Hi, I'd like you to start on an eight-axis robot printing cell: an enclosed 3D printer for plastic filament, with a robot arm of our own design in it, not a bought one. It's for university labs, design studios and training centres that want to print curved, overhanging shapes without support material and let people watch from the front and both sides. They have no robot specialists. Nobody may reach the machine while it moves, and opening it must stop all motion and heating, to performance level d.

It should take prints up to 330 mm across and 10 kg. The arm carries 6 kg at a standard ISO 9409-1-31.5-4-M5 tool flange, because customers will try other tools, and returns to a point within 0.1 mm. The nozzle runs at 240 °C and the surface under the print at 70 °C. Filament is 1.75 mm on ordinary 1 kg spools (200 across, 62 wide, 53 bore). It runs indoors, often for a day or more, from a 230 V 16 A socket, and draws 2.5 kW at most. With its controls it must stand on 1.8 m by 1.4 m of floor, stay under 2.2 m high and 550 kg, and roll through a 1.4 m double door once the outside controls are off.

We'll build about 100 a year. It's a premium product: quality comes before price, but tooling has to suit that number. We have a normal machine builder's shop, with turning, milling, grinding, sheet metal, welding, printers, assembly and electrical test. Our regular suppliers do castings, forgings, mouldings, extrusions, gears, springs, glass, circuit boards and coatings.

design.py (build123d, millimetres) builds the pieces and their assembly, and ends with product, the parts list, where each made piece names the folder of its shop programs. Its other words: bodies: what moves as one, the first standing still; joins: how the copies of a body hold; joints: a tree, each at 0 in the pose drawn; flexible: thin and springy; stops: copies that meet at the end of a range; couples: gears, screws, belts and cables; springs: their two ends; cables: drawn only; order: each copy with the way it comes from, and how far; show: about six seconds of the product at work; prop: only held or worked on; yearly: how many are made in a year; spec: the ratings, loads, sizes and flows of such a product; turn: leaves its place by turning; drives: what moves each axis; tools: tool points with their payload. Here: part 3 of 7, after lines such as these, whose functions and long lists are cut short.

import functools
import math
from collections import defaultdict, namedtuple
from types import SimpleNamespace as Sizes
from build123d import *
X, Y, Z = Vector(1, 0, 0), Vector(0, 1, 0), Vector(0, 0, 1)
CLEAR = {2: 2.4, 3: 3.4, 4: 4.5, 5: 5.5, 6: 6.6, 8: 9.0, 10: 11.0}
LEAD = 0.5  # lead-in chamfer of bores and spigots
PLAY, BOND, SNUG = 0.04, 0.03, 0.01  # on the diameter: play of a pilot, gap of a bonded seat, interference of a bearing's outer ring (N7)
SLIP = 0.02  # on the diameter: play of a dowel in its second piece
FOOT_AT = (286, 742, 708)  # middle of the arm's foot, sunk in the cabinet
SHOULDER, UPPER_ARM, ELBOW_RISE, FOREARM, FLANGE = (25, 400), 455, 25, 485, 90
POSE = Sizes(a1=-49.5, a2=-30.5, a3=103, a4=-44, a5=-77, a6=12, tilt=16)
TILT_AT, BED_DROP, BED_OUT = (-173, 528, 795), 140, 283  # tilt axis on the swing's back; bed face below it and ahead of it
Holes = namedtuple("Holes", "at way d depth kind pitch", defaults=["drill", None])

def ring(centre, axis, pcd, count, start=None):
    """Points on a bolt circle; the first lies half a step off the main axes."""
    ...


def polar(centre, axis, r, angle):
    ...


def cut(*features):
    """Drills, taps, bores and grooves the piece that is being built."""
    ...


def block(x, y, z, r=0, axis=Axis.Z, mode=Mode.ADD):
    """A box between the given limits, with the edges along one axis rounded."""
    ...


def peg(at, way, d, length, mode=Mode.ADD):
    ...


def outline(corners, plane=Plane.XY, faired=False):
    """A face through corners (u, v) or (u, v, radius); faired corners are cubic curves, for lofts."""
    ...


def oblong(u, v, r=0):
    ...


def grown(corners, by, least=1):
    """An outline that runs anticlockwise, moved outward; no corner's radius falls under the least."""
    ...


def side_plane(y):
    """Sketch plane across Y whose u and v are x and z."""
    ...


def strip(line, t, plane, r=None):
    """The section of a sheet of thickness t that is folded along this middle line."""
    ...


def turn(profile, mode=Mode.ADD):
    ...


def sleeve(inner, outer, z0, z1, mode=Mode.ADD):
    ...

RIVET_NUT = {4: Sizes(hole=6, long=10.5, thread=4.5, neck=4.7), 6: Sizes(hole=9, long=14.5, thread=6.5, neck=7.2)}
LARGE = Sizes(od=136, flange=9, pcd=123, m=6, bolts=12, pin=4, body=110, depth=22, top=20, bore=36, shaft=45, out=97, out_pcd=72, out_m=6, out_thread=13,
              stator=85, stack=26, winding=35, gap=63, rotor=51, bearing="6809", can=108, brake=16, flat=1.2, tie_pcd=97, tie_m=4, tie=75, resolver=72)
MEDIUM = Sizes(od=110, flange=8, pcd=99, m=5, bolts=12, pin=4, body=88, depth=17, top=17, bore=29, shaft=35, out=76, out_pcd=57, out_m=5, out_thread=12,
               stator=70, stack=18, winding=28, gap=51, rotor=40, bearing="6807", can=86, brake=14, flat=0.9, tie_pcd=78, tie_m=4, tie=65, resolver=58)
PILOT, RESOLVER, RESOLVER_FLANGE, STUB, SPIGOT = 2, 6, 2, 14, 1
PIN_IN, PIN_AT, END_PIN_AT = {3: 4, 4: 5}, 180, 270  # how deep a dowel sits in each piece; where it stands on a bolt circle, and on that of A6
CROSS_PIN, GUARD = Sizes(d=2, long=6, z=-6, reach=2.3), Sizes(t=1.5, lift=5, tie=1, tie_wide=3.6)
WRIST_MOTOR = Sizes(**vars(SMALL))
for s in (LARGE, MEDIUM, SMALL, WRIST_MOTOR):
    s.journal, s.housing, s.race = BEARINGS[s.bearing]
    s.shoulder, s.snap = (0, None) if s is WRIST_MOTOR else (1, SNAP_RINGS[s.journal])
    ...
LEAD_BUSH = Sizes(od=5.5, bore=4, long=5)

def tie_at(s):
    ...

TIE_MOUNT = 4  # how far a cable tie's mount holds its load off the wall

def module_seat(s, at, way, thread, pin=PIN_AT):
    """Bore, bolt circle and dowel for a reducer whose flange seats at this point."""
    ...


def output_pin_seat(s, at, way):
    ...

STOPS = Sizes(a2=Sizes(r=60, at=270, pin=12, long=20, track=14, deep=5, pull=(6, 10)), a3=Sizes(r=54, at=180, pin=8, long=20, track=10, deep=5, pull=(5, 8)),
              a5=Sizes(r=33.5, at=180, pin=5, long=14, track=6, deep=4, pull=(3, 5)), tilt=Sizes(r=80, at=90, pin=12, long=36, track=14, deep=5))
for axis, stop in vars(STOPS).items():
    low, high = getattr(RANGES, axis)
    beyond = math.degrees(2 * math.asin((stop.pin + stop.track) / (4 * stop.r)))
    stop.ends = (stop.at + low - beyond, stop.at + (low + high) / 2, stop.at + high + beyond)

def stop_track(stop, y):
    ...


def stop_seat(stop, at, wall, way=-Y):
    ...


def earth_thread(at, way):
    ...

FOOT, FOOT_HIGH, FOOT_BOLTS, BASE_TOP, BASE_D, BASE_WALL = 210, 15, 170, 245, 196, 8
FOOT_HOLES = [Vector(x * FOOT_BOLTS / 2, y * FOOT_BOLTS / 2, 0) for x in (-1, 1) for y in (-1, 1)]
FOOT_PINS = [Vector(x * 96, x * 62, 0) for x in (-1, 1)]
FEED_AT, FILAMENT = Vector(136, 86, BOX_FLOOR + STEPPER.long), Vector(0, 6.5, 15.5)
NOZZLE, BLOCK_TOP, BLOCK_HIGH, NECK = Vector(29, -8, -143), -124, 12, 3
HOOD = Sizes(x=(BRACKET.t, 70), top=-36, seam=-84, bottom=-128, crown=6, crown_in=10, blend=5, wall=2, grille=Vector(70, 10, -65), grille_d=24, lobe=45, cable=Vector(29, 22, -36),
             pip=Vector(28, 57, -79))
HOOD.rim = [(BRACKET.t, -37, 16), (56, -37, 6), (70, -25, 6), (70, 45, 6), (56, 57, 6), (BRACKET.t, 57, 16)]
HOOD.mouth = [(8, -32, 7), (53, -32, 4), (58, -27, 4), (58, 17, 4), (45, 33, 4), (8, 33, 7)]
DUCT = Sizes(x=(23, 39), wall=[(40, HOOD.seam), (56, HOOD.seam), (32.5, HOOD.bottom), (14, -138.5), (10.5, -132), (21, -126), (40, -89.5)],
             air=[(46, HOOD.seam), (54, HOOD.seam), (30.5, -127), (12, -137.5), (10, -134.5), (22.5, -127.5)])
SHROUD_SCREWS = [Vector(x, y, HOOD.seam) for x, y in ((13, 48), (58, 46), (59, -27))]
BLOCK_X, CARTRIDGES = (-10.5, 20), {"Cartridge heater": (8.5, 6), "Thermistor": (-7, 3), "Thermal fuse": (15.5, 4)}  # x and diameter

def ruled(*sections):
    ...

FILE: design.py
def make_head_shroud():
    """Its deck keeps the fan's air off the heater block and the print."""
    h, w = HOOD, HOOD.wall
    rim, mouth, share = grown(h.rim, -w - 0.3), grown(h.mouth, -w - 0.3), 2 * w / (h.seam - h.bottom)
    under_deck = [[a + (b - a) * share for a, b in zip(*pair)] for pair in zip(rim, mouth)]  # the walls meet it square
    with BuildPart() as shroud:
        add(ruled((h.rim, h.seam), (h.mouth, h.bottom)))
        room = ruled((under_deck, h.seam - w), (under_deck, h.seam - 2 * w), (mouth, h.bottom))
        add(room.cut(*[Solid.make_cylinder(5.6, 46, Plane(p + Z, z_dir=-Z)) for p in SHROUD_SCREWS]), mode=Mode.SUBTRACT)
        block((NOZZLE.X - 14, NOZZLE.X + BLOCK_X[1] + 2), (NOZZLE.Y - 21, NOZZLE.Y + 12), (h.seam - w, h.seam), 2, mode=Mode.SUBTRACT)  # passes the block and its leads
        extrude(outline(DUCT.wall, Plane.YZ.offset(DUCT.x[0] - w)), DUCT.x[1] - DUCT.x[0] + 2 * w, dir=X)
        extrude(outline(DUCT.air, Plane.YZ.offset(DUCT.x[0])), DUCT.x[1] - DUCT.x[0], dir=X, mode=Mode.SUBTRACT)
        peg(h.grille, -X, h.lobe + 0.6, w + 0.3, Mode.SUBTRACT)
        middle = Vector(sum(h.x) / 2, h.grille.Y)
        for p in SHROUD_SCREWS:  # each screw lies in a scallop of a corner
            corner = Vector(math.copysign(1, p.X - middle.X), math.copysign(1, p.Y - middle.Y))
            extrude(outline([(-3.2, -3.2, 3.2), (16, -3.2), (16, 3.2), (-3.2, 3.2, 3.2)], Plane(p - Z * 4, x_dir=corner, z_dir=Z)), 42, dir=-Z, mode=Mode.SUBTRACT)
        cut(Holes(SHROUD_SCREWS, -Z, 3.4, 4))
    return shroud.part


def make_fan(side, deep, holes, hole):
    """Frame, hub and blades of an axial fan, along z from 0."""
    with BuildPart() as fan:
        block((-side / 2, side / 2), (-side / 2, side / 2), (0, deep), side / 15)
        sleeve(0.42 * side, 0.94 * side, 0, deep, Mode.SUBTRACT)
        with PolarLocations(0.34 * side, 5):
            add(Solid.make_box(0.3 * side, 0.16 * side, 1, Plane((-0.15 * side, -0.08 * side, deep / 2))))
        cut(Holes(ring((0, 0, 0), "Z", holes * math.sqrt(2), 4), Z, hole, deep))
    return fan.part


def make_blower():
    with BuildPart() as blower:
        peg((0, 0, 0), Z, 30, 10)
        block((-15, 3), (-15, 0), (0, 10))
        peg((0, 0, 4), Z, 18, 6, Mode.SUBTRACT)
        block((-14, 2), (-15, -5), (1, 9), mode=Mode.SUBTRACT)
    return blower.part


def make_goblet():
    with BuildPart() as goblet:
        turn([(0, 0), (14, 0), (14, 1.5), (3.5, 6), (3, 34), (11, 44), (16.5, 58), (16.5, 70), (14, 82), (13, 82), (15.5, 70), (15.5, 58), (10, 45), (0, 39)])
    return goblet.part


# ---------------------------------------------------------------- swing and bed: origin on the tilt axis at the swing's back, y toward the cabinet
SWING = Sizes(half=92, thick=48, floor=12, pocket=100, cover=2)
# The heater lies under the plate, the surface is screwed on top, and a disc of laminate keeps the heat out of the reducer.
BED = Sizes(d=376, thick=10, film=2, heater=(136, 370, 1.5), lift=8, insulator=86, gauge=62)
BED_UNDER, TURN_PIN_AT = -BED_DROP - BED.film - BED.thick, PIN_AT + 90
BEAM = Sizes(half=90, top=BED_UNDER - BED.lift - MEDIUM.top, bottom=-293, front=-396, wall=16, corner=20)
BEAM_SCREWS = [(side * x, z) for side in (-1, 1) for x, z in ((82, -198), (82, -262), (40, -285))]
BEAM_PINS = [(side * 82, -226) for side in (-1, 1)]
FRONT_SCREWS = [(side * x, z) for side in (-1, 1) for x, z in ((81, -205), (81, -251), (54, -283), (27, -283))]
SWING_SCREWS = [(side * 80, z) for side in (-1, 1) for z in (-110, -34, 26)]
SWING_EARTH, TILT_GAUGE = Vector(-25, -SWING.floor, -125), polar((0, 0, 0), "Y", STOPS.tilt.r, 250)
SWING_HOLES = [Holes([(0, 0, 0)], -Y, LARGE.out + PLAY, PILOT, "seat"), Holes([(0, -PILOT, 0)], -Y, 40, SWING.floor - PILOT + 1, "pocket"),
               Holes(ring((0, -PILOT, 0), "Y", LARGE.out_pcd, LARGE.bolts), -Y, CLEAR[6], SWING.floor - PILOT), output_pin_seat(LARGE, (0, -PILOT, 0), -Y),
               stop_track(STOPS.tilt, 0), Holes([TILT_GAUGE], -Y, 6, SWING.floor + 0.5, "seat"), earth_thread(SWING_EARTH, Y),
               Holes([(x, 0, z) for x, z in BEAM_SCREWS], -Y, 11, 7, "pocket"), Holes([(x, 0, z) for x, z in BEAM_SCREWS], -Y, CLEAR[6], SWING.thick),
               Holes([(x, -SWING.thick, z) for x, z in BEAM_PINS], Y, 6, 10, "seat"), Holes([(x, -SWING.thick, z) for x, z in SWING_SCREWS], Y, 5, 12, "tap")]
BEAM_SEAT = [*module_seat(MEDIUM, (0, -BED_OUT, BEAM.top), -Z, (BEAM.wall + 1, BEAM.wall, "through"), TURN_PIN_AT), Holes([(0, -BED_OUT - BED.gauge, BEAM.top)], -Z, MEDIUM.pin, 8, "seat")]
SLIP_RING = Sizes(at=Vector(0, -BED_OUT, BEAM.bottom + BEAM.wall), d=22, long=33, flange=44.5, thick=2.5, pcd=35, rotor=8, stub=9)
SLIP_RING_THREADS = Holes(ring((0, -BED_OUT, BEAM.bottom), "Z", SLIP_RING.pcd, 3, 270), Z, 4, BEAM.wall, "through")
BEAM_END_HOLES = [Holes([(x, -SWING.thick, z) for x, z in BEAM_SCREWS], -Y, 6, 17, "tap"), Holes([(x, -SWING.thick, z) for x, z in BEAM_PINS], -Y, 6.02, 12, "seat"),
                  Holes([(x, BEAM.front, z) for x, z in FRONT_SCREWS], Y, 5, 12, "tap")]


def swing_outline(bottom, corner, y):
    h = SWING.half
    return outline([(-h, bottom, corner), (h, bottom, corner), (h, h, h), (-h, h, h)], side_plane(y))


def swing_blank():
    with BuildPart() as arm:
        extrude(swing_outline(BEAM.bottom - 2, BEAM.corner + 2, 0), SWING.thick, dir=-Y)
        r = SWING.pocket / 2
        extrude(outline(oblong((-r, r), (-255, r), r), side_plane(-SWING.floor)), SWING.thick, dir=-Y, mode=Mode.SUBTRACT)  # screws and cables
    return arm.part


def make_swing_arm():
    with BuildPart() as arm:
        add(swing_blank())
        cut(*SWING_HOLES)
    return arm.part


def make_swing_cover():
    with BuildPart() as cover:
        extrude(swing_outline(BEAM.top + 0.5, 2, -SWING.thick), SWING.cover, dir=-Y)
        cut(Holes([(x, -SWING.thick, z) for x, z in SWING_SCREWS], -Y, CLEAR[5], SWING.cover))
    return cover.part


def beam_section(inset=0):
    return oblong((inset - BEAM.half, BEAM.half - inset), (BEAM.bottom + inset, BEAM.top - inset), BEAM.corner - inset)


def make_swing_beam():
    with BuildPart() as beam:
        for inset, mode in ((0, Mode.ADD), (BEAM.wall, Mode.SUBTRACT)):
            extrude(outline(beam_section(inset), side_plane(BEAM.front)), -BEAM.front - SWING.thick, dir=Y, mode=mode)
        cut(*BEAM_SEAT, *BEAM_END_HOLES, SLIP_RING_THREADS)
    return beam.part


def make_slip_ring():
    """Stands under the turn motor, and brings the heater's current and its thermistor's leads to the bed."""
    s = SLIP_RING
    with BuildPart() as stator:
        turn([(0, 0), (s.flange / 2, 0), (s.flange / 2, s.thick), (s.d / 2, s.thick), (s.d / 2, s.long, LEAD), (s.rotor / 2 + 0.05, s.long), (s.rotor / 2 + 0.05, s.thick), (0, s.thick)])
        cut(Holes(ring((0, 0, 0), "Z", s.pcd, 3, 270), Z, CLEAR[4], s.thick))
    return stator.part


def make_swing_front():
    with BuildPart() as plate:
        extrude(outline(beam_section(), side_plane(BEAM.front)), SWING.cover, dir=-Y)
        cut(Holes([(x, BEAM.front, z) for x, z in FRONT_SCREWS], -Y, CLEAR[5], SWING.cover))
    return plate.part


SURFACE_SCREWS = [*ring((0, 0, BED.thick), "Z", 300, 16, -4), *ring((0, 0, BED.thick), "Z", 134, 8, 8)]
TURN_PIN = polar((0, 0, PILOT), "Z", MEDIUM.out_pcd / 2, TURN_PIN_AT)
BED_SEATS = [Holes([(0, 0, 0)], Z, MEDIUM.out + PLAY, PILOT, "seat"), Holes([TURN_PIN], Z, MEDIUM.pin + SLIP, PIN_IN[MEDIUM.pin] + 0.5, "seat")]
BED_HOLES = [Holes(ring((0, 0, BED.thick), "Z", MEDIUM.out_pcd, MEDIUM.bolts), -Z, 5, BED.thick - PILOT, "sink"), Holes(SURFACE_SCREWS, -Z, 2, 5.5, "tap"),
             Holes([(0, -BED.gauge, BED.thick)], -Z, MEDIUM.pin, BED.thick + 0.5, "seat")]
SURFACE_HOLES = [Holes([p + Z * BED.film for p in SURFACE_SCREWS], -Z, 2, BED.film, "sink")]
HEATER_WAYS = [polar((0, 0, 0), "Z", 1, angle) for angle in (60, 90, 120)]  # for the heater's two leads and its thermistor's, between the screws
INSULATOR_PROFILE = [(12, -BED.lift, LEAD), ((MEDIUM.out + PLAY) / 2, -BED.lift), ((MEDIUM.out + PLAY) / 2, -BED.lift - PILOT, LEAD), (BED.insulator / 2, -BED.lift - PILOT, 0.3),
                     (BED.insulator / 2, 0, 0.3), (MEDIUM.out / 2, 0), (MEDIUM.out / 2, PILOT, LEAD), (12, PILOT, LEAD)]
INSULATOR_HOLES = [Holes(ring((0, 0, PILOT), "Z", MEDIUM.out_pcd, MEDIUM.bolts), -Z, CLEAR[5], BED.lift + PILOT), Holes([TURN_PIN], -Z, MEDIUM.pin + 0.2, BED.lift + PILOT),
                   *[Holes([way * (BED.insulator / 2) - Z * (BED.lift / 2)], -way, 3.5, BED.insulator / 2 - 11) for way in HEATER_WAYS]]


def make_bed():
    with BuildPart() as bed:
        peg((0, 0, 0), Z, BED.d, BED.thick)
        cut(*BED_SEATS, *BED_HOLES)
    return bed.part


def make_bed_insulator():
    with BuildPart() as disc:
        turn(INSULATOR_PROFILE)
        cut(*INSULATOR_HOLES)
    return disc.part


def make_print_surface():
    with BuildPart() as sheet:
        peg((0, 0, BED.thick), Z, BED.d, BED.film)
        cut(*SURFACE_HOLES)
    return sheet.part


# ---------------------------------------------------------------- cabinet, in the product's frame: y = 0 is its front
HALF, DEPTH, TOP, POST, POST_ROUND = 585, 1170, 1948, 72, 60
FLOOR, FLOOR_THICK, DECK, WELL, CEILING, SKIN = 237, 4, 945, 535, 1850, 1.5
TUBE, INSIDE, MID_RAIL = 40, 535, 935
OUTSIDE, BACK, OPENING = INSIDE + TUBE, DEPTH - POST, HALF - POST
BASE_BEAM, LEG, CAGE, STOUT, SILL, DOOR_TUBE, SKIRTING = (60, 120, 3), (60, 60, 4), (TUBE, TUBE, 2), (TUBE, TUBE, 5), (70, 70, 3), (30, 40, 2), (TUBE, 20, 2)  # width, height, wall
BEAM_Z, CROSS_Y, LEG_X, PLATE_THICK = FLOOR - FLOOR_THICK - 60, (606, 872), 110, 14
# The plates that carry the arm and the tilt drive are faced, never welded: they are bolted on pads of the legs, over shims that bring them true.
PAD = Sizes(side=60, thick=12, shim=1, plate_stock=15)
PAD.behind = PLATE_THICK + PAD.shim + PAD.thick
POST_FOOT, SILL_Z, SILL_SCREW, TRIM = 100, 133, 495, OPENING - 2
POST_SCREWS = [(POST_FOOT + TOP) / 2 + k * 624 for k in (-1, 0, 1)]
UPRIGHT_X, UPRIGHT_Y = INSIDE + TUBE / 2, (POST + TUBE / 2, BACK - TUBE / 2)
TOP_RAIL, HEADER_SCREWS, DECK_SCREWS, DECK_RAILS = CEILING + TUBE / 2, (-400, 0, 400), (-505, -60, 60, 505), (WELL + SKIN + TUBE / 2, BACK - 1.5 * TUBE)
SERVICE_X, SERVICE_Z, CEILING_SCREWS, INSERT_SCREWS = (-300, 300), (200, MID_RAIL), (250, 920), (FOOT_AT[0] - 70, FOOT_AT[0] + 70)
SCREEN_SCREWS, HOLDER_SCREWS, LOCK_SCREWS = (1290, 1376), (760, 880), (1072, 1116)
ACTUATOR_SCREWS = [Vector(495, 2 + DOOR_TUBE[0], z) for z in (1081, 1107)]
# The door's free corners close on two buffers, which are screwed out until the armature just meets the lock: the lower one from the end beam,
# the upper from a lug in the corner of upright and top rail
DOOR_STOP, STOP_LUG = Sizes(x=489, low=215, high=1805, m=6, long=50, head=6, d=16, cap=10, nut=(10, 5.2)), Sizes(rim=16, thick=8, y=POST + 12)
DRIVER_HOLE = {3: 8, 4: 12, 5: 12, 6: 13}
DOOR = Sizes(half=509, bottom=171, top=1849, face=2, border=18, pivot=Vector(-489, 14, 0))
PULL = Sizes(x=(444, 502), z=(1035, 1152), front=-35, t=3, screws=[Vector(481, DOOR.face, z) for z in (1060, 1127)])
TILT_SEAT, TILT_HALF = Vector(TILT_AT) + Y * (LARGE.top - PILOT), 100
# Each pane stands on setting blocks inside its frame: a blow from within presses it on the frame, and screwed clips hold it there
PANE, TAPE, CLIP = 5, Sizes(fitted=1, free=1.5, wide=10), Sizes(screw=12.5, foot=4, high=11, hole=2.9, gap=2)
GLAZED = SKIN + TAPE.fitted + PANE  # from a frame's outer face to the back of its pane
GLAZING_Y = DOOR.face + 3
CLIPS_AT = {"Side rail": (120, 440), "Roof rail": (220, 726), "Rear transom": (200, 680), "Door rail": (280, 738), "Hinge stile": (289, 839, 1389), "Lock stile": (289, 839, 1389)}
STILE_SCREWS = {"Rear stile": (43, 871), "Side stile": (61, 192, 551)}  # from the foot of each
DECK_HEADS = [Vector(x, y, DECK) for x, y in ((-509, 722), (-451, 690), (-331, 680))]
Tube = namedtuple("Tube", "section length holes mitre", defaults=[(), 0])  # along x from 0; holes in the tube's own coordinates


def clamped(xs, m, y, wall=2):
    """A screw clamps the wall at y; its driver comes through a wide hole in the wall opposite."""
    way = Y * -math.copysign(1, y)
    return [Holes([(x, y, 0) for x in xs], way, CLEAR[m], wall), Holes([(x, -y, 0) for x in xs], -way, DRIVER_HOLE[m], wall)]


def wall_threads(places, way, m):
    return Holes(places, way, m, STOUT[2], "through")


def nut_holes(places, way, m, wall=2):
    """Walls that are thinner than their screw take rivet nuts."""
    return Holes(places, way, RIVET_NUT[m].hole, wall, "rivet")


def clip_holes(name, z=TUBE / 2, y=0):
    return Holes([(x, y, z) for x in CLIPS_AT[name]], Z * -math.copysign(1, z), CLIP.hole, 2)


def door_clip_holes(name):
    return clip_holes(name, y=GLAZING_Y + GLAZED + CLIP.screw - DOOR.face - DOOR_TUBE[0] / 2)


def stile_holes(name):
    return Holes([(x, TUBE / 2, 0) for x in STILE_SCREWS[name]], -Y, CLIP.hole, CAGE[2])


def upright(section, *more):
    return Tube(section, CEILING + TUBE - FLOOR, [*clamped([z - FLOOR for z in POST_SCREWS], 4, -TUBE / 2, section[2]), *more])


CROSS, DOOR_WIDE, DOOR_HIGH = 2 * (OUTSIDE - BASE_BEAM[0]), 2 * DOOR.half, DOOR.top - DOOR.bottom

TUBES = {
    "Side beam": Tube(BASE_BEAM, BACK - POST),
    "Cross beam": Tube(BASE_BEAM, CROSS),
    "End beam": Tube(BASE_BEAM, CROSS, [nut_holes([(CROSS / 2 + x, -30, z - BEAM_Z) for x, z in ((-SILL_SCREW, SILL_Z), (SILL_SCREW, SILL_Z), (DOOR_STOP.x, DOOR_STOP.low))], Y, 6, 3),
                                        nut_holes([(CROSS / 2 + x, -30, SERVICE_Z[0] - BEAM_Z) for x in SERVICE_X], Y, 4, 3)]),
    "Pedestal leg": Tube(LEG, FOOT_AT[2] - PAD.behind - FLOOR),
    "Tilt leg": Tube(LEG, TILT_AT[2] + TILT_HALF - FLOOR),
    "Upright": upright(CAGE),
    "Right upright": upright(STOUT, wall_threads([(z - FLOOR, 0, -TUBE / 2) for z in (*SCREEN_SCREWS, *HOLDER_SCREWS)], Z, 5),
                             wall_threads([(z - FLOOR, 0, TUBE / 2) for z in LOCK_SCREWS], -Z, 4)),
    "Side rail": Tube(CAGE, BACK - POST - 2 * TUBE, [clip_holes("Side rail")]),
    "Roof rail": Tube(CAGE, BACK - POST - 2 * TUBE, [nut_holes([(y - POST - TUBE, 0, TUBE / 2) for y in CEILING_SCREWS], -Z, 4), clip_holes("Roof rail", -TUBE / 2)]),
    "Side stile": Tube(CAGE, MID_RAIL - TUBE / 2 - FLOOR, [stile_holes("Side stile")]),
    "Floor rail": Tube(SKIRTING, WELL - POST - 2 * TUBE),
    "Top rail": Tube(CAGE, 2 * INSIDE, clamped([INSIDE + x for x in HEADER_SCREWS], 5, -TUBE / 2)),
    "Deck rail": Tube(CAGE, 2 * INSIDE, [nut_holes([(INSIDE + x, 0, TUBE / 2) for x in DECK_SCREWS + INSERT_SCREWS], -Z, 4)]),
    "Rear rail": Tube(CAGE, 2 * INSIDE, [nut_holes([(INSIDE + x, TUBE / 2, 0) for x in SERVICE_X], -Y, 4)]),
    "Rear stile": Tube(CAGE, CEILING - MID_RAIL - TUBE / 2, [stile_holes("Rear stile")]),
    "Rear transom": Tube(CAGE, 880, [clip_holes("Rear transom")]),
    "Sill": Tube(SILL, 2 * TRIM, [*clamped([TRIM - SILL_SCREW, TRIM + SILL_SCREW], 6, 35, 3), Holes([(TRIM + DOOR.pivot.X, DOOR.pivot.Y - 37, 35)], -Z, 10, 3, "seat")]),
    "Door rail": Tube(DOOR_TUBE, DOOR_WIDE, [Holes([(DOOR.half + s * DOOR.pivot.X, DOOR.pivot.Y - DOOR.face - 15, -20) for s in (-1, 1)], Z, 8.1, 2), door_clip_holes("Door rail")], 45),
    "Hinge stile": Tube(DOOR_TUBE, DOOR_HIGH, [door_clip_holes("Hinge stile")], 45),
    "Lock stile": Tube(DOOR_TUBE, DOOR_HIGH, [*[f._replace(at=[Vector(p) + Z * (DOOR.half - 20 - PULL.screws[0].X) for p in f.at]) for f in clamped([p.Z - DOOR.bottom for p in PULL.screws], 3, -15)],
                                              nut_holes([(p.Z - DOOR.bottom, 15, DOOR.half - 20 - p.X) for p in ACTUATOR_SCREWS], -Y, 4), door_clip_holes("Lock stile")], 45),
}


def make_tube(name):
    (w, h, wall), length, holes, mitre = TUBES[name]
    with BuildPart() as tube:
        with BuildSketch(Plane.YZ):
            RectangleRounded(w, h, 2 * wall)
            RectangleRounded(w - 2 * wall, h - 2 * wall, wall, mode=Mode.SUBTRACT)
        extrude(amount=length)
        if mitre:  # the long side is at -z
            extrude(outline([(0, -h / 2), (length, -h / 2), (length - h, h / 2), (h, h / 2)], side_plane(-w)), 2 * w, dir=Y, mode=Mode.INTERSECT)
        cut(*holes)
    return tube.part


# name: place of its middle on the floor plate, and its size
GEAR = {"Arm controller": ((-300, 850), (392, 300, 134)), "Bed drive": ((-30, 900), (70, 180, 170)), "Power supply": ((75, 790), (124, 225, 50)),
        "Safety relay": ((-35, 720), (45, 100, 110)), "Heater controller": ((250, 965), (70, 70, 60))}
PANEL_SCREWS, EARTH_AT = [Vector(x, WELL + 16, FLOOR) for x in (-490, -30, 30, 510)], Vector(130, 990, FLOOR)


def gear_screws(name):
    (x, y), (_, deep, _) = GEAR[name]
    return [Vector(x, y + side * (deep / 2 + 8), FLOOR) for side in (-1, 1)]


FLOOR_THREADS = [Holes([*PANEL_SCREWS, EARTH_AT, *[p for name in GEAR for p in gear_screws(name)]], -Z, 4, FLOOR_THICK, "through")]


TONGUE = Sizes(half=460, root=42, front=25)  # between the door's stiles; it stays 12.5 off the pane


def make_floor_plate():
    with BuildPart() as plate:
        right = [(TONGUE.half, TONGUE.front), (TONGUE.half, TONGUE.root), (TRIM, TONGUE.root), (TRIM, POST), (OUTSIDE, POST), (OUTSIDE, BACK)]
        extrude(outline([*right, *[(-x, y) for x, y in right[::-1]]], Plane.XY.offset(FLOOR)), FLOOR_THICK, dir=-Z)
        cut(*FLOOR_THREADS)
    return plate.part


LUG, LOCK_WASHER = Sizes(hole=4.3, palm=8, thick=1.6, tube=4.2, inner=2.6, barrel=7, end=14), 0.5


def make_earth_lug():
    g, neck = LUG, Plane.YZ.offset(LUG.end - LUG.barrel)
    with BuildPart() as lug:
        with BuildSketch():
            Circle(g.palm / 2)
            with Locations((g.palm / 4, 0)):
                Rectangle(g.palm / 2 + 0.2, g.palm)
            Circle(g.hole / 2, mode=Mode.SUBTRACT)
        extrude(amount=g.thick)
        for plane, wide, high, r in ((Plane.YZ.offset(g.palm / 2), g.palm, g.thick, 0.2 * g.thick), (neck, g.tube, g.tube, g.tube / 2 - 0.02)):
            with BuildSketch(plane):
                with Locations((0, high / 2)):
                    RectangleRounded(wide, high, r)
        loft()
        peg(neck.origin + Z * (g.tube / 2), X, g.tube, g.barrel)
        peg(neck.origin + Z * (g.tube / 2), X, g.inner, g.barrel, Mode.SUBTRACT)
        peg(neck.origin + Vector(1.3, 0, g.tube / 2), Z, 1.6, g.tube, Mode.SUBTRACT)  # shows that the wire is home
    return lug.part


def make_cabinet_unit(name):
    """A bought unit with two mounting ears, cooling slots and sockets on top."""
    w, deep, high = GEAR[name][1]
    with BuildPart() as unit:
        block((-w / 2, w / 2), (-deep / 2, deep / 2), (0, high), 3)
        block((-w / 2 + 4, w / 2 - 4), (-deep / 2 - 16, deep / 2 + 16), (0, 2))
        block((-w * 0.4, w * 0.4), (-deep * 0.42, -deep * 0.28), (high, high + 12))
        with Locations((0, deep * 0.15, high)):
            with GridLocations(0, deep / 12, 1, 6):
                Box(w * 0.7, 4, 4, mode=Mode.SUBTRACT)
        cut(Holes([(0, side * (deep / 2 + 8), 0) for side in (-1, 1)], Z, CLEAR[4], 2))
    return unit.part


PEDESTAL_SCREWS = [Vector(FOOT_AT[1] - y, side * LEG_X, 0) for side in (-1, 1) for y in CROSS_Y]
PEDESTAL_HOLES = [Holes(FOOT_HOLES, -Z, 10, PLATE_THICK, "through"), Holes(FOOT_PINS, -Z, 6, 9, "seat"), Holes(PEDESTAL_SCREWS, -Z, CLEAR[8], PLATE_THICK)]
PAD_THREAD = [Holes([(0, 0, 0)], -Z, 8, PAD.thick, "through")]


def make_leg_pad():
    with BuildPart() as pad:
        block((-PAD.side / 2, PAD.side / 2), (-PAD.side / 2, PAD.side / 2), (-PAD.thick, 0), 8)
        cut(*PAD_THREAD)
    return pad.part


def make_pedestal_plate():
    with BuildPart() as plate:
        block((-170, 170), (-145, 145), (-PLATE_THICK, 0), 10)
        cut(*PEDESTAL_HOLES)
    return plate.part


TILT_SCREWS = [Vector(x * TILT_HALF, 0, z * (TILT_HALF - PAD.side / 2)) for x in (-1, 1) for z in (-1, 1)]
TILT_PLATE_HOLES = [*module_seat(LARGE, (0, 0, 0), Y, (PLATE_THICK, PLATE_THICK, "through"), PIN_AT - 90), stop_seat(STOPS.tilt, (0, 0, 0), PLATE_THICK, Y),
                    Holes([TILT_GAUGE], Y, 6, 9, "seat"), Holes(TILT_SCREWS, Y, CLEAR[8], PLATE_THICK)]


def make_tilt_plate():
    with BuildPart() as plate:
        block((-135, 135), (0, PLATE_THICK), (-TILT_HALF, TILT_HALF), 10, Axis.Y)
        cut(*TILT_PLATE_HOLES)
    return plate.part


CASTOR = Sizes(high=101, at=(520, 125), holes=ring((0, 0, 101), "Z", 70 * math.sqrt(2), 4))
CASTOR_PLATE = BEAM_Z - BASE_BEAM[1] // 2 - CASTOR.high
CASTOR_THREADS = [Holes(CASTOR.holes, Z, 8, CASTOR_PLATE, "through")]


def make_castor_plate():
    with BuildPart() as plate:
        block((-50, 50), (-50, 50), (CASTOR.high, CASTOR.high + CASTOR_PLATE), 5)
        cut(*CASTOR_THREADS)
    return plate.part


def make_castor():
    """Levelling castor: plate, swivel, cast fork and the foot that is wound down."""
    with BuildPart() as castor:
        block((-45, 45), (-45, 45), (CASTOR.high - 4, CASTOR.high), 8)
        peg((0, 0, 72), Z, 74, 25)
        extrude(outline([(-38, 72), (-38, 24, 8), (0, 30, 20), (36, 18, 12), (44, 44, 10), (36, 72)], side_plane(-24)), 48, dir=Y)
        block((-6, 60), (-15.5, 15.5), (0, 66), mode=Mode.SUBTRACT)
        peg((-26, 0, 0), Z, 38, 14)
        peg((-26, 0, 14), Z, 16, 16)
        peg((27, -24, 31.5), Y, 10, 48)
        cut(Holes(CASTOR.holes, -Z, CLEAR[8], 4))
    return castor.part


SIDE_WINDOW = [(POST + TUBE + 8, 985, 10), (650, 985, 70), (BACK - TUBE - 6, CEILING - 12, 10), (POST + TUBE + 8, CEILING - 12, 10)]
REAR_WINDOW, LAP = ((-440, 440), (1050, 1765)), 7  # the frames of the panes lap the walls from within
WALL_PORTS, WALL_PORT = ((300, 860), (660, 300)), 16.2  # glands for the cables of screen and pendant


SIDE_PANE = [(y, z, 5) for y, z in ((114, 957), (660, 957), (1056, 1797), (1056, 1848), (114, 1848))]  # reaches the rails above and below the window
REAR_OPENING = oblong(*REAR_WINDOW, 12)
DOOR_X, DOOR_Z = DOOR.half - DOOR_TUBE[1], (DOOR.bottom + DOOR_TUBE[1], DOOR.top - DOOR_TUBE[1])
DOOR_OPENING = oblong((-DOOR_X, DOOR_X), DOOR_Z)


def make_border(corners, outer, inner, thick, plane, least=5):
    """A flat frame between two offsets of an outline; it stands on the plane."""
    with BuildPart() as border:
        for by, mode in ((outer, Mode.ADD), (inner, Mode.SUBTRACT)):
            extrude(outline(grown(corners, by, least), plane), thick, dir=plane.z_dir, mode=mode)
    return border.part


def make_tape(corners, outer, plane):
    """Drawn as sold; the pane squeezes it by a third."""
    return make_border(corners, outer, outer - TAPE.wide, TAPE.free, plane.offset(-TAPE.free / 2))


def make_pane_clip():
    """Its back, y = 0, bears on the pane, and its foot on the tube."""
    with BuildPart() as clip:
        extrude(outline([(0, 0), (CLIP.screw + 6, 0), (CLIP.screw + 6, CLIP.foot), (6, CLIP.foot, 2), (4, CLIP.high, 1), (0, CLIP.high)], Plane.YZ), 10, both=True)
        cut(Holes([(0, CLIP.screw, 0)], Z, 3.8, CLIP.foot))
    return clip.part


def make_side_wall(right):
    with BuildPart() as wall:
        extrude(outline(oblong((POST + 0.5, BACK - 0.5), (POST_FOOT, TOP)), Plane.YZ), SKIN, dir=X)
        extrude(outline(SIDE_WINDOW, Plane.YZ), SKIN, dir=X, mode=Mode.SUBTRACT)
        if right:
            cut(Holes([(0, UPRIGHT_Y[0], z) for z in (*SCREEN_SCREWS, *HOLDER_SCREWS)], X, 7, SKIN), Holes([(0, y, z) for y, z in WALL_PORTS], X, WALL_PORT, SKIN))
    return wall.part


def make_side_glazing_frame():
    return make_border(SIDE_WINDOW, LAP, -30, SKIN, Plane.YZ)


def make_side_pane():
    with BuildPart() as pane:
        extrude(outline(SIDE_PANE, Plane.YZ), PANE / 2, both=True)
    return pane.part


def make_square_pane(x, z):
    with BuildPart() as pane:
        block((x[0] + CLIP.gap, x[1] - CLIP.gap), (-PANE / 2, PANE / 2), (z[0] + CLIP.gap, z[1] - CLIP.gap))
    return pane.part


def make_rear_glazing_frame():
    return make_border(REAR_OPENING, -1, -30, SKIN, side_plane(BACK))


def make_rear_wall():
    with BuildPart() as wall:
        block((-TRIM, TRIM), (BACK, BACK + SKIN), (MID_RAIL + 12, CEILING + 2))
        extrude(outline(grown(REAR_OPENING, -1 - LAP, 5), side_plane(BACK)), SKIN, dir=Y, mode=Mode.SUBTRACT)
    return wall.part


def make_slab(x, y, z, r=0, axis=Axis.Z):
    with BuildPart() as slab:
        block(x, y, z, r, axis)
    return slab.part


FANS, FAN, SWITCH_AT = [Vector(-330, BACK, 520), Vector(330, BACK, 800)], Sizes(side=120, deep=25, holes=105), Vector(0, BACK + SKIN, 700)
SWITCH_PORT, PANEL_EARTH = 25, SWITCH_AT + X * 70
SWITCH_THREADS = [Holes([(0, 0, z) for z in (-35, 35)], Y, 4, 8, "through")]


def make_service_panel():
    with BuildPart() as panel:
        block((-TRIM, TRIM), (BACK, BACK + SKIN), (172, MID_RAIL + 11))
        with BuildSketch(side_plane(BACK)):
            with Locations(*[(p.X, p.Z) for p in FANS]):
                with GridLocations(0, 10, 1, 9):
                    SlotOverall(88, 6)
        extrude(amount=SKIN, dir=Y, mode=Mode.SUBTRACT)
        cut(Holes([(x, BACK, z) for x in SERVICE_X for z in SERVICE_Z], Y, CLEAR[4], SKIN), Holes([SWITCH_AT], -Y, SWITCH_PORT, SKIN), Holes([PANEL_EARTH], -Y, 4, SKIN),
            Holes([*[q + Y * SKIN for p in FANS for q in ring(p, "Y", FAN.holes * math.sqrt(2), 4)], *[SWITCH_AT + Vector(p) for p in SWITCH_THREADS[0].at]], -Y, CLEAR[4], SKIN))
    return panel.part


def make_main_switch():
    with BuildPart() as switch:
        block((-35, 35), (0, 45), (-50, 50), 6, Axis.Y)
        peg((0, 45, 0), Y, 44, 5)
        block((-6, 6), (50, 64), (-22, 22), 4, Axis.Y)
        peg((0, 22, -50), -Z, 24, 25)  # gland of the mains cord
        cut(Holes([(0, 0, 0)], Y, SWITCH_PORT + 8, 3), *SWITCH_THREADS)
    return switch.part


LAMP = Sizes(x=(-262, 262), y=(195, 975), high=14, screws=[Vector(x, y, CEILING) for x in (-220, 220) for y in (240, 930)])
LED_X, LAMP_THREADS = 505, [Holes(LAMP.screws, -Z, 4, 9, "through")]
CEILING_HOLES = [Vector(side * UPRIGHT_X, y, CEILING + TUBE + SKIN) for side in (-1, 1) for y in CEILING_SCREWS]


def make_ceiling():
    with BuildPart() as ceiling:
        half = [(INSIDE - SKIN, CEILING + SKIN / 2), (INSIDE - SKIN, CEILING + TUBE + SKIN / 2), (OUTSIDE - 5, CEILING + TUBE + SKIN / 2)]
        extrude(strip([(-x, z) for x, z in half[::-1]] + half, SKIN, side_plane(POST + TUBE + 1)), BACK - POST - 2 * TUBE - 2, dir=Y)
        cut(Holes([*[p + Z * SKIN for p in LAMP.screws], *CEILING_HOLES], -Z, CLEAR[4], SKIN))
    return ceiling.part


def make_lamp():
    with BuildPart() as lamp:
        block(LAMP.x, LAMP.y, (CEILING - LAMP.high, CEILING), 35)
        cut(*LAMP_THREADS)
    return lamp.part


PORT, DECK_GLAND, DECK_HOLE = Vector(474, WELL, 275), Vector(485, 975, DECK), BASE_D + 4


def make_cabinet_front(side):
    axis = Vector(TILT_AT[0], WELL, TILT_AT[2])
    with BuildPart() as panel:
        line = [(WELL + SKIN / 2, DECK - 20), (WELL + SKIN / 2, FLOOR + SKIN / 2), (WELL + 25, FLOOR + SKIN / 2)]
        extrude(strip(line, SKIN, Plane.YZ.offset(side * 0.5)), INSIDE - 1, dir=X * side)
        cut(Holes([p for p in PANEL_SCREWS if p.X * side > 0], Z, CLEAR[4], SKIN), Holes([PORT], Y, 40, SKIN) if side > 0 else Holes([axis], Y, LARGE.od + 4, SKIN))
        if side < 0:  # for the stop pin and the gauge pin, behind the swing
            cut(Holes([polar(axis, "Y", STOPS.tilt.r, STOPS.tilt.at), axis + TILT_GAUGE], Y, STOPS.tilt.track, SKIN))
    return panel.part


def make_deck(side):
    with BuildPart() as deck:
        line = [(WELL - SKIN / 2, DECK - 40), (WELL - SKIN / 2, DECK - SKIN / 2), (BACK - TUBE - 0.5, DECK - SKIN / 2)]
        extrude(strip(line, SKIN, Plane.YZ.offset(side * 0.5)), INSIDE - 1, dir=X * side)
        cut(Holes([(x, y, DECK) for x in DECK_SCREWS if x * side > 0 for y in DECK_RAILS], -Z, CLEAR[4], SKIN))
        if side > 0:
            cut(Holes([(*FOOT_AT[:2], DECK)], -Z, DECK_HOLE, SKIN), Holes([DECK_GLAND], -Z, 20.5, SKIN))
            block((FOOT_AT[0] - DECK_HOLE / 2, FOOT_AT[0] + DECK_HOLE / 2), (FOOT_AT[1], BACK), (DECK - SKIN, DECK), mode=Mode.SUBTRACT)  # slides round the arm
        else:
            cut(Holes(DECK_HEADS, -Z, CLIP.hole, SKIN))
    return deck.part


def make_deck_insert():
    with BuildPart() as insert:
        (x, y, _), half, back = FOOT_AT, DECK_HOLE / 2 - 0.5, BACK - TUBE - 0.5
        extrude(outline([(x - half, y + 35), (x + half, y + 75), (x + half, back), (x - half, back)], Plane.XY.offset(DECK)), SKIN, dir=-Z)
        cut(Holes([(x, y, DECK)], -Z, DECK_HOLE + 4, SKIN), Holes([(x, DECK_RAILS[1], DECK) for x in INSERT_SCREWS], -Z, CLEAR[4], SKIN))
    return insert.part


def make_grommet(d, bore, od, wall, pierced=None, barb=None):
    """A blind grommet has a skin, which is pierced for its cables. One for a closed tube has a barb for its second flange."""
    back = [(d / 2 + barb, -wall), (d / 2 - 0.5, -wall - 2)] if barb else [(od / 2, -wall, 0.8), (od / 2, -wall - 2, 0.8)]
    with BuildPart() as grommet:
        turn([(bore / 2, 2), (od / 2, 2, 0.8), (od / 2, 0, 0.8), (d / 2, 0), (d / 2, -wall), *back, (bore / 2, -wall - 2)])
        if pierced:
            sleeve(pierced, bore, 1, 2)
    return grommet.part


TIE_HIGH, LOOM_TIE_HIGH = 7.5, 9
TIES, BUNDLE = (376, 717, 826), Vector(546, WELL - TUBE - TIE_HIGH)  # they hold the cables of screen and interlock to the right stile


def make_cable_tie(wide=13, high=7, middle=2.75, mount=19, band=3.6):
    """Closed round its cables, on its mount; y points to the face that it sticks on."""
    with BuildPart() as tie:
        with BuildSketch():
            with Locations((middle, 0)):
                for grow, mode in ((2.4, Mode.ADD), (0, Mode.SUBTRACT)):
                    if wide > high:
                        SlotOverall(wide + grow, high + grow, mode=mode)
                    else:
                        Circle((high + grow) / 2, mode=mode)
        extrude(amount=band / 2, both=True)
        block((-7, -2), (-4.5 - high / 2, -0.3 - high / 2), (-3, 3), 1)
        block((-mount / 2, mount / 2), (high / 2 + 2.5, high / 2 + TIE_MOUNT), (-mount / 2, mount / 2), 2, Axis.Y)
        block((-4, 6), (high / 2 + 0.5, high / 2 + 2.5), (-5, 5))
    return tie.part


def make_hole_plug():
    with BuildPart() as plug:
        turn([(0, 1.6), (8.25, 1.6, 1), (8.25, 0), (6.5, 0), (6.5, -SILL[2]), (6.83, -SILL[2]), (6, -9.5), (5.4, -9.5), (5.4, 0), (0, 0)])
    return plug.part


POST_LONG, POST_WALL = TOP - POST_FOOT, 4
POST_THREADS = [Holes([(UPRIGHT_X - OPENING, POST, z - POST_SCREWS[1]) for z in POST_SCREWS], -Y, 4, POST_WALL, "through")]


def post_section(inset=0):
    a, b = inset, POST - inset
    return [(a, a, 2), (b, a, POST_ROUND - inset), (b, b, 2), (a, b, 2)]


def make_post():
    with BuildPart() as post:
        for inset, mode in ((0, Mode.ADD), (POST_WALL, Mode.SUBTRACT)):
            extrude(outline(post_section(inset)), POST_LONG / 2, both=True, mode=mode)
        cut(*POST_THREADS)
    return post.part


HEADER = Sizes(bottom=1853, step=1874, recess=3, wall=3, screws_y=37)
HEADER_HOLES = [Holes([(x, POST, TOP_RAIL) for x in HEADER_SCREWS], -Y, 5, 2 * HEADER.wall, "through"), Holes([(x, HEADER.screws_y, TOP) for x in HEADER_SCREWS], -Z, 3, HEADER.wall, "through"),
                Holes([DOOR.pivot + Z * HEADER.bottom], Z, 10, HEADER.wall, "seat")]


def header_section(inset=0):
    front, back, low, top, step = DOOR.face + inset, POST - 2 * inset, HEADER.bottom + inset, TOP - inset, HEADER.step + inset
    return [(front, top), (front, step), (front + HEADER.recess, step), (front + HEADER.recess, low), (back, low), (back, top)]


def make_header():
    with BuildPart() as header:
        for inset, mode in ((0, Mode.ADD), (HEADER.wall, Mode.SUBTRACT)):
            extrude(outline(header_section(inset), Plane.YZ), TRIM, both=True, mode=mode)
        cut(*HEADER_HOLES)
    return header.part


ROOF_SCREWS = [Vector(x, y, TOP + SKIN) for x in HEADER_SCREWS for y in (HEADER.screws_y, DEPTH - HEADER.screws_y)]


def make_roof():
    with BuildPart() as roof:
        block((-HALF, HALF), (0, DEPTH), (TOP, TOP + SKIN), POST_ROUND)
        cut(Holes(ROOF_SCREWS, -Z, CLEAR[3], SKIN))
    return roof.part


def make_door_glazing_frame():
    with BuildPart() as frame:
        for b, mode in ((0, Mode.ADD), (DOOR.border, Mode.SUBTRACT)):
            block((b - DOOR_X, DOOR_X - b), (GLAZING_Y, GLAZING_Y + SKIN), (DOOR_Z[0] + b, DOOR_Z[1] - b), mode=mode)
    return frame.part


PIVOT_PROFILE = [(0, -3), (4, -3, 0.3), (4, 0), (7, 0, 0.2), (7, 2, 0.2), (3.95, 2), (3.95, 11, LEAD), (0, 11)]


def make_door_pivot():
    with BuildPart() as pivot:
        turn(PIVOT_PROFILE)
    return pivot.part


def make_pivot_bush():
    with BuildPart() as bush:
        turn([(4, 1), (7.5, 1), (7.5, 0), (5.01, 0), (5.01, -6.5, 0.3), (4, -6.5)])
    return bush.part


PULL_THREADS = [Holes(PULL.screws, -Y, 3, PULL.t, "through")]


def make_door_pull():
    with BuildPart() as pull:
        p, m = PULL, PULL.t / 2
        extrude(strip([(p.x[1] - 30, DOOR.face - m), (p.x[1] - m, DOOR.face - m), (p.x[1] - m, p.front + m), (p.x[0], p.front + m)], p.t, Plane.XY.offset(p.z[0]), 4), p.z[1] - p.z[0], dir=Z)
        fillet(pull.edges().filter_by(Axis.Y).group_by(Axis.X)[0], 10)
        cut(*PULL_THREADS)
    return pull.part


STOP_LUG_THREAD = [Holes([(DOOR_STOP.x, STOP_LUG.y, DOOR_STOP.high)], Y, DOOR_STOP.m, STOP_LUG.thick, "through")]


def make_stop_lug():
    g = STOP_LUG
    left, foot = DOOR_STOP.x - g.rim, DOOR_STOP.high - g.rim
    with BuildPart() as lug:
        extrude(outline([(left, foot, 10), (INSIDE, foot), (INSIDE, CEILING), (left, CEILING)], side_plane(g.y)), g.thick, dir=Y)
        cut(*STOP_LUG_THREAD)
    return lug.part


def make_door_stop():
    """Its buffer is bonded on its head, at z = 0."""
    s = DOOR_STOP
    with BuildPart() as screw:
        turn([(0, -s.head - s.long), (s.m / 2, -s.head - s.long, 0.6), (s.m / 2, -2), (s.d / 2, -2), (s.d / 2, 0), (0, 0)])
        with BuildSketch(Plane.XY.offset(-s.head)):
            RegularPolygon(s.nut[0] / 2, 6, major_radius=False)
        extrude(amount=s.head)
    return screw.part


LOCK = Sizes(x=485, z=(1059, 1129), plate=DOOR.face + DOOR_TUBE[0], thick=5)


def make_interlock():
    with BuildPart() as switch:
        block((LOCK.x, INSIDE), (POST + 2, POST + TUBE - 2), LOCK.z, 3)
        block((LOCK.x, TRIM), (LOCK.plate + LOCK.thick, POST + 8), LOCK.z, 3)
        cut(Holes([(INSIDE, UPRIGHT_Y[0], z) for z in LOCK_SCREWS], -X, CLEAR[4], 50), Holes([(LOCK.x, UPRIGHT_Y[0], z) for z in LOCK_SCREWS], X, 8, 38))
    return switch.part


def make_interlock_actuator():
    with BuildPart() as plate:
        block((LOCK.x, DOOR.half - 4), (LOCK.plate, LOCK.plate + LOCK.thick), (LOCK.z[0] + 12, LOCK.z[1] - 12))
        cut(Holes([p + Y * LOCK.thick for p in ACTUATOR_SCREWS], -Y, 4, LOCK.thick, "sink"))
    return plate.part


SCREEN = Sizes(x=(590, 1010), y=(60, 110), z=(1205, 1463), t=6)
VESA = ring((800, SCREEN.y[1], 1333), "Y", 100 * math.sqrt(2), 4)  # VESA 100
SCREEN_THREADS = [Holes(VESA, -Y, 4, 10, "through")]
SCREEN_GLASS = ((SCREEN.x[0] + 5, SCREEN.x[1] - 5), (SCREEN.y[0], SCREEN.y[0] + 2), (SCREEN.z[0] + 22, SCREEN.z[1] - 5))


def make_screen():
    with BuildPart() as screen:
        block(SCREEN.x, (SCREEN.y[0], SCREEN.y[0] + 18), SCREEN.z, 10, Axis.Y)
        block((SCREEN.x[0] + 30, SCREEN.x[1] - 30), (SCREEN.y[0] + 18, SCREEN.y[1]), (SCREEN.z[0] + 25, SCREEN.z[1] - 25), 10, Axis.Y)
        (x0, x1), y, (z0, z1) = SCREEN_GLASS
        block((x0 - 1.2, x1 + 1.2), y, (z0 - 1.2, z1 + 1.2), 6.2, Axis.Y, Mode.SUBTRACT)
        cut(*SCREEN_THREADS)
    return screen.part


WALL_X = OUTSIDE + SKIN
SCREEN_BRACKET_HOLES = [Holes(VESA, Y, CLEAR[4], SCREEN.t), Holes([(WALL_X, UPRIGHT_Y[0], z) for z in SCREEN_SCREWS], X, CLEAR[5], SCREEN.t)]


def make_screen_bracket():
    with BuildPart() as bracket:
        t, z = SCREEN.t, (VESA[0].Z - 115, VESA[0].Z + 15)
        extrude(strip([(WALL_X + t / 2, POST + 2), (WALL_X + t / 2, SCREEN.y[1] + t / 2), (870, SCREEN.y[1] + t / 2)], t, Plane.XY.offset(z[0])), z[1] - z[0], dir=Z)
        cut(*SCREEN_BRACKET_HOLES)
    return bracket.part


HOLDER = Sizes(t=4, back=172, front=104, tray=670, hood=1000, tray_x=(700, 860), hood_x=(750, 825), tray_lip=(15, 26), hood_lip=62, hood_tip=(771, 819))
PENDANT_Y = (HOLDER.front + 6, HOLDER.back - 2)


def make_pendant_holder():
    with BuildPart() as holder:
        h, m = HOLDER, HOLDER.t / 2
        back = h.back + m
        extrude(outline([(650, HOLDER_SCREWS[0] - 30), (h.tray_x[0], 720), (h.tray_x[1], 720), (h.hood_x[1], 950), (h.hood_x[0], 950), (650, HOLDER_SCREWS[1] + 30)], side_plane(h.back)), h.t, dir=Y)
        extrude(strip([(back, 720), (back, h.tray - m), (h.front + m, h.tray - m), (h.front + m, h.tray + h.tray_lip[1] + 1)], h.t, Plane.YZ.offset(h.tray_x[0])), h.tray_x[1] - h.tray_x[0], dir=X)
        extrude(strip([(back, 950), (back, h.hood + m), (h.front + m, h.hood + m), (h.front + m, h.hood - h.hood_lip)], h.t, Plane.YZ.offset(h.hood_x[0])), h.hood_x[1] - h.hood_x[0], dir=X)
        extrude(strip([(WALL_X + m, POST + 6), (WALL_X + m, back), (650, back)], h.t, Plane.XY.offset(HOLDER_SCREWS[0] - 30)), HOLDER_SCREWS[1] - HOLDER_SCREWS[0] + 60, dir=Z)
        with BuildSketch(side_plane(h.front)):  # the tray's lip is arched, and the hood's tapers
            (left, right), (ends, middle) = h.tray_x, [h.tray + z for z in h.tray_lip]
            with BuildLine():
                ThreePointArc((left, ends), ((left + right) / 2, middle), (right, ends))
                Polyline((right, ends), (right, middle + 5), (left, middle + 5), (left, ends))
            make_face()
            for side, tip in zip(h.hood_x, h.hood_tip):
                corners = [(side, h.hood - 3 * h.t), (side, h.hood - h.hood_lip), (tip, h.hood - h.hood_lip)]
                Polygon(*corners[::1 if tip > side else -1], align=None)
        extrude(amount=h.t, dir=Y, mode=Mode.SUBTRACT)
        cut(Holes([(WALL_X, UPRIGHT_Y[0], z) for z in HOLDER_SCREWS], X, CLEAR[5], h.t))
    return holder.part


HOOK = Sizes(d=8, at=Vector(750, 162, HOLDER.tray - HOLDER.t), half=45, drop=132, reach=92, lip=42, radius=12)


def make_cable_hook():
    h = HOOK
    with BuildPart() as hook:
        with BuildLine() as path:
            prong = [(0, 0), (0, -h.drop), (-h.reach, -h.drop), (-h.reach, h.lip - h.drop)]
            FilletPolyline(*[(-h.half, y, z) for y, z in prong], *[(h.half, y, z) for y, z in prong[::-1]], radius=h.radius)
        with BuildSketch():
            with Locations((-h.half, 0)):
                Circle(h.d / 2)
        sweep(path=path.line)
    return hook.part


KNOB = Sizes(d=46, long=7, at=Vector(642, PENDANT_Y[0], 880), stop_d=30, stop_high=20, stop=Vector(682, 145, 960), sunk=3)
# The enabling switches lean with the hand; each has a screwed rail on its outer side.
SWITCH = Sizes(wide=10, long=78, high=9, rail=(9, 25), at={side: Pos(x, PENDANT_Y[0], z) * Rot(0, -lean, 0) for side, x, z, lean in ((-1, 691, 747, 14), (1, 814, 755, 8))})
RELIEF = Sizes(at=Vector(862, 135, 695), way=Vector(0.6, 0, -0.8), d=14, long=30)  # the cable's strain relief


def make_enabling_switch():
    return make_slab((-SWITCH.wide / 2, SWITCH.wide / 2), (-SWITCH.high, KNOB.sunk), (0, SWITCH.long), 3, Axis.Y)


def make_pendant():
    """The teach pendant hangs with its back to the front."""
    switch, rails = make_enabling_switch(), {side: make_slab(sorted(side * x for x in SWITCH.rail), (-10, 0), (0, SWITCH.long + 4), 5, Axis.Y) for side in SWITCH.at}
    with BuildPart() as pendant:
        y = PENDANT_Y[0]
        extrude(outline([(612, 925, 20), (645, 965, 20), (728, 974, 30), (815, 932, 30), (848, 838, 60), (870, 700, 20), (856, HOLDER.tray, 8), (668, HOLDER.tray, 20), (620, 745, 40)], side_plane(y)),
                PENDANT_Y[1] - y, dir=Y)
        fillet(pendant.edges().filter_by(Plane.XZ), 7)
        for x, z in ((682, 868), (775, 876)):  # grips
            peg((x, y, z), -Y, 56, 26)
            block((x - 10, x + 50), (y - 38, y - 20), (z - 15, z + 15), 8, Axis.Y)
        cut(Holes([(797, y - 38, 878)], Y, 6, 3))  # screw of the strap's eye
        block((772, 845), (y - 3, y), (702, 752), 6, Axis.Y)  # cable cover
        cut(Holes([(x, y - 3, z) for x, z in ((779, 745), (838, 741), (823, 709), (780, 709))], Y, 5, 2))
        block((636, 668), (y - 1.5, y + 7), (732, 752), 4, Axis.Y)  # flap over the sockets
        for side, place in SWITCH.at.items():
            add(place * rails[side])
            add(place * switch, mode=Mode.SUBTRACT)
            cut(Holes([(place * Pos(side * sum(SWITCH.rail) / 2, -10, z)).position for z in (12, SWITCH.long - 8)], Y, 5, 2))
        cut(Holes([(x, y, z) for x, z in ((668, 945), (642, 835), (655, 770), (668, 712), (836, 845), (848, 785), (795, 920))], Y, 8, 5))
        for x, z, high in ((640, 940, 1.5), (726, 713, 1.5), (796, 720, 4.5)):  # screws for a holder, in bosses
            peg((x, y - high, z), Y, 16, high + 7)
            cut(Holes([(x, y - high, z)], Y, 8, 5))
        peg(RELIEF.at - RELIEF.way * 6, RELIEF.way, RELIEF.d, RELIEF.long + 6)
        peg(KNOB.at, -X, KNOB.d + 2, 34)  # housing of the jog knob
        cut(Holes([KNOB.at], X, KNOB.d, KNOB.long), Holes([KNOB.stop], Z, KNOB.stop_d, KNOB.stop_high))
    return pendant.part


# ---------------------------------------------------------------- where each copy stands, what it belongs to, and when it goes in
AT, BODIES, JOINS, ORDER = defaultdict(list), defaultdict(list, cell=[]), [], []
WORLD = Pos()
BASE = Pos(FOOT_AT) * Rot(0, 0, -90)
COLUMN = BASE * Rot(0, 0, POSE.a1)
ON_A2 = COLUMN * Pos(SHOULDER[0], 0, SHOULDER[1])
UPPER = ON_A2 * Rot(0, POSE.a2, 0)
ON_A3 = UPPER * Pos(UPPER_ARM, 0, 0)
ELBOW = ON_A3 * Rot(0, POSE.a3, 0)
FORE = ELBOW * Pos(0, 0, ELBOW_RISE) * Rot(POSE.a4, 0, 0)
ON_A5 = FORE * Pos(FOREARM, 0, 0)
WRIST = ON_A5 * Rot(0, POSE.a5, 0)
HAND = WRIST * Pos(FLANGE, 0, 0) * Rot(POSE.a6, 0, 0)
SWUNG = Pos(TILT_AT) * Rot(0, POSE.tilt, 0)
TABLE = SWUNG * Pos(0, -BED_OUT, BED_UNDER)
FEED = ELBOW * Pos(FEED_AT)
REAR = Pos(0, DEPTH, 0) * Rot(0, 0, 180)


def spot(frame, point=(0, 0, 0)):
    return (frame * Pos(Vector(point))).position


def heading(frame, way):
    return spot(frame, way) - frame.position


def facing(frame, point, z_dir, x_dir=None):
    return frame * Plane(Vector(point), x_dir=x_dir, z_dir=z_dir).location


def copy(piece, body, place=WORLD):
    AT[piece].append(place)
    BODIES[body].append(name := f"{piece}-{len(AT[piece])}")
    return name


def put(copies, frame=None, way=Z, travel=60, **more):
    ORDER.append({"put": [copies] if isinstance(copies, str) else copies, **({"from": heading(frame, way), "travel": travel} if frame else {}), **more})
    return copies


def fit(piece, body, place, way=Z, travel=60, join=None):
    """One copy that comes in from this way of its own coordinates; join: the copy it is joined to, and how."""
    name = put(copy(piece, body, place), place, way, travel)
    if join:
        JOINS.append([name, *join])
    return name


def screws(piece, body, frame, points, way, *then):
    """Screws whose heads bear at the points and whose shanks point along the way; then: further moves that lead into the open.
    All screws and set screws of the arm, the feeder box, the head and the bed go in with thread locker; those of reducers and hubs are of class 12.9."""
    out = float(piece.rpartition("x")[2]) + 4
    return put([copy(piece, body, facing(frame, p, -way)) for p in points], frame, -way, out, **({"path": [heading(frame, move) for move in (-way * out, *then)]} if then else {}))


def key(body, place, seat, shaft):
    """A parallel key, pressed into the keyseat of a shaft that stands at this place."""
    middle = (seat.at[0] + seat.at[1]) / 2
    fit(f"Key {seat.d}x{seat.d}", body, place * Pos(middle - Y * seat.depth), Y, 10, (shaft, "press"))


def dowel(d, body, frame, point, way, into, sunk=None, length=None):
    """Pressed in where the point lies; it stands out along the way."""
    return fit(f"Dowel {d}x{length or 2 * PIN_IN[d]}", body, facing(frame, Vector(point) - way * (sunk or PIN_IN[d]), way), Z, 40, (into, "press"))


def hubbed(piece, body, place, way, feature, length):
    """A wheel that slides on its shaft and is locked there by a set screw."""
    name = fit(piece, body, place, way, 30)
    mouth = Vector(feature.at[0])
    fit(f"Set screw M{feature.d}x{length}", body, facing(place, mouth + X * (length + 1 - feature.depth), X), Z, 14)
    return name


def grouped(name, start):
    """All steps since start are done aside, as a group."""
    ORDER[start:] = [{"group": name, "steps": ORDER[start:]}] if not any("group" in step for step in ORDER[start:]) else [
        *[step for step in ORDER[start:] if "group" in step], {"group": name, "steps": [step for step in ORDER[start:] if "group" not in step]}]
    return "@" + name


def bearing(size, place, inner, outer, way=Z, travel=30):
    """Both rings go in together; inner and outer: the body of each ring and the copy that it is pressed on."""
    rings = [copy(f"Bearing {size} {which}", body, place) for which, (body, _) in (("inner", inner), ("outer", outer))]
    JOINS.extend([name, seat, "press"] for name, (_, seat) in zip(rings, (inner, outer)) if seat)
    return put(rings, place, way, travel)


def shaft_seal(s, body, place, z, way, into):
    """Its air side lies at z, and the grease the given way from there."""
    fit(f"Shaft seal {s.shaft}", body, facing(place, (0, 0, z), way), -Z, 40, (into, "press"))

def motor(size, s, label, place, fixed, shaft, guarded=False):
    """Rotor, stator in its can, bearing, brake and resolver on a shaft; z = 0 of place is the can's mouth."""
    spin = f"{label} rotor"
    rotor = fit(f"{size} rotor", spin, place, -Z, 80, (shaft, "glue"))
    start = len(ORDER)
    can = put(copy("Wrist motor can" if s is WRIST_MOTOR else f"{size} motor can", fixed, place))
    stator = fit(f"{size} stator", fixed, place, Z, 50, (can, "glue"))
    fit("Lead bush", fixed, facing(place, (s.side - LEAD_BUSH.long, 0, s.leads_at), X), Z, 10, (can, "glue"))
    put(grouped(f"{label} can", start), place, -Z, 85)
    back = place * Pos(0, 0, -s.can_length)
    bearing(s.bearing, back, (spin, shaft), (fixed, can), -Z, 35)
    if s.snap:
        fit(f"Snap ring {s.journal}", spin, back * Pos(0, 0, -s.snap.t), -Z, 30)
    for piece, moving, at in ((f"{size} brake", f"{size} brake disc", back), (f"{size} resolver", f"{size} resolver rotor", back * Pos(0, 0, -s.brake))):
        _, on_shaft = put([copy(piece, fixed, at), copy(moving, spin, at)], at, -Z, 30)
    JOINS.append([on_shaft, shaft, "press"])
    heads = s.can_length + s.brake + RESOLVER_FLANGE
    if guarded:
        put([copy("Guard spacer", fixed, place * Pos(p)) for p in ring((0, 0, -s.guard_at), "Z", s.tie_pcd, 4)], place, -Z, 10)
        fit(f"{label} motor guard", fixed, place * Pos(0, 0, -s.guard_at), -Z, 10)
        heads = s.guard_at + GUARD.t
    screws(f"Cap screw M{s.tie_m}x{s.tie + GUARD.lift * guarded}", fixed, place, ring((0, 0, -heads), "Z", s.tie_pcd, 4), Z)
    if guarded:
        put(copy(f"{label} guard tie", fixed, place * Pos(tie_at(s), 0, -s.guard_at)), in_place="tied")
    return [stator, rotor]


JOINTS, COUPLES, DRIVES, ENDS, MOTORS, EARTHED = [], [], [], [], {}, {}


def hinge(name, on, moves, frame, point, way, limits=None, **more):
    JOINTS.append({"name": name, "type": "hinge", "on": on, "moves": moves, "at": spot(frame, point), "axis": heading(frame, way), **({"range": list(limits)} if limits else {}), **more})
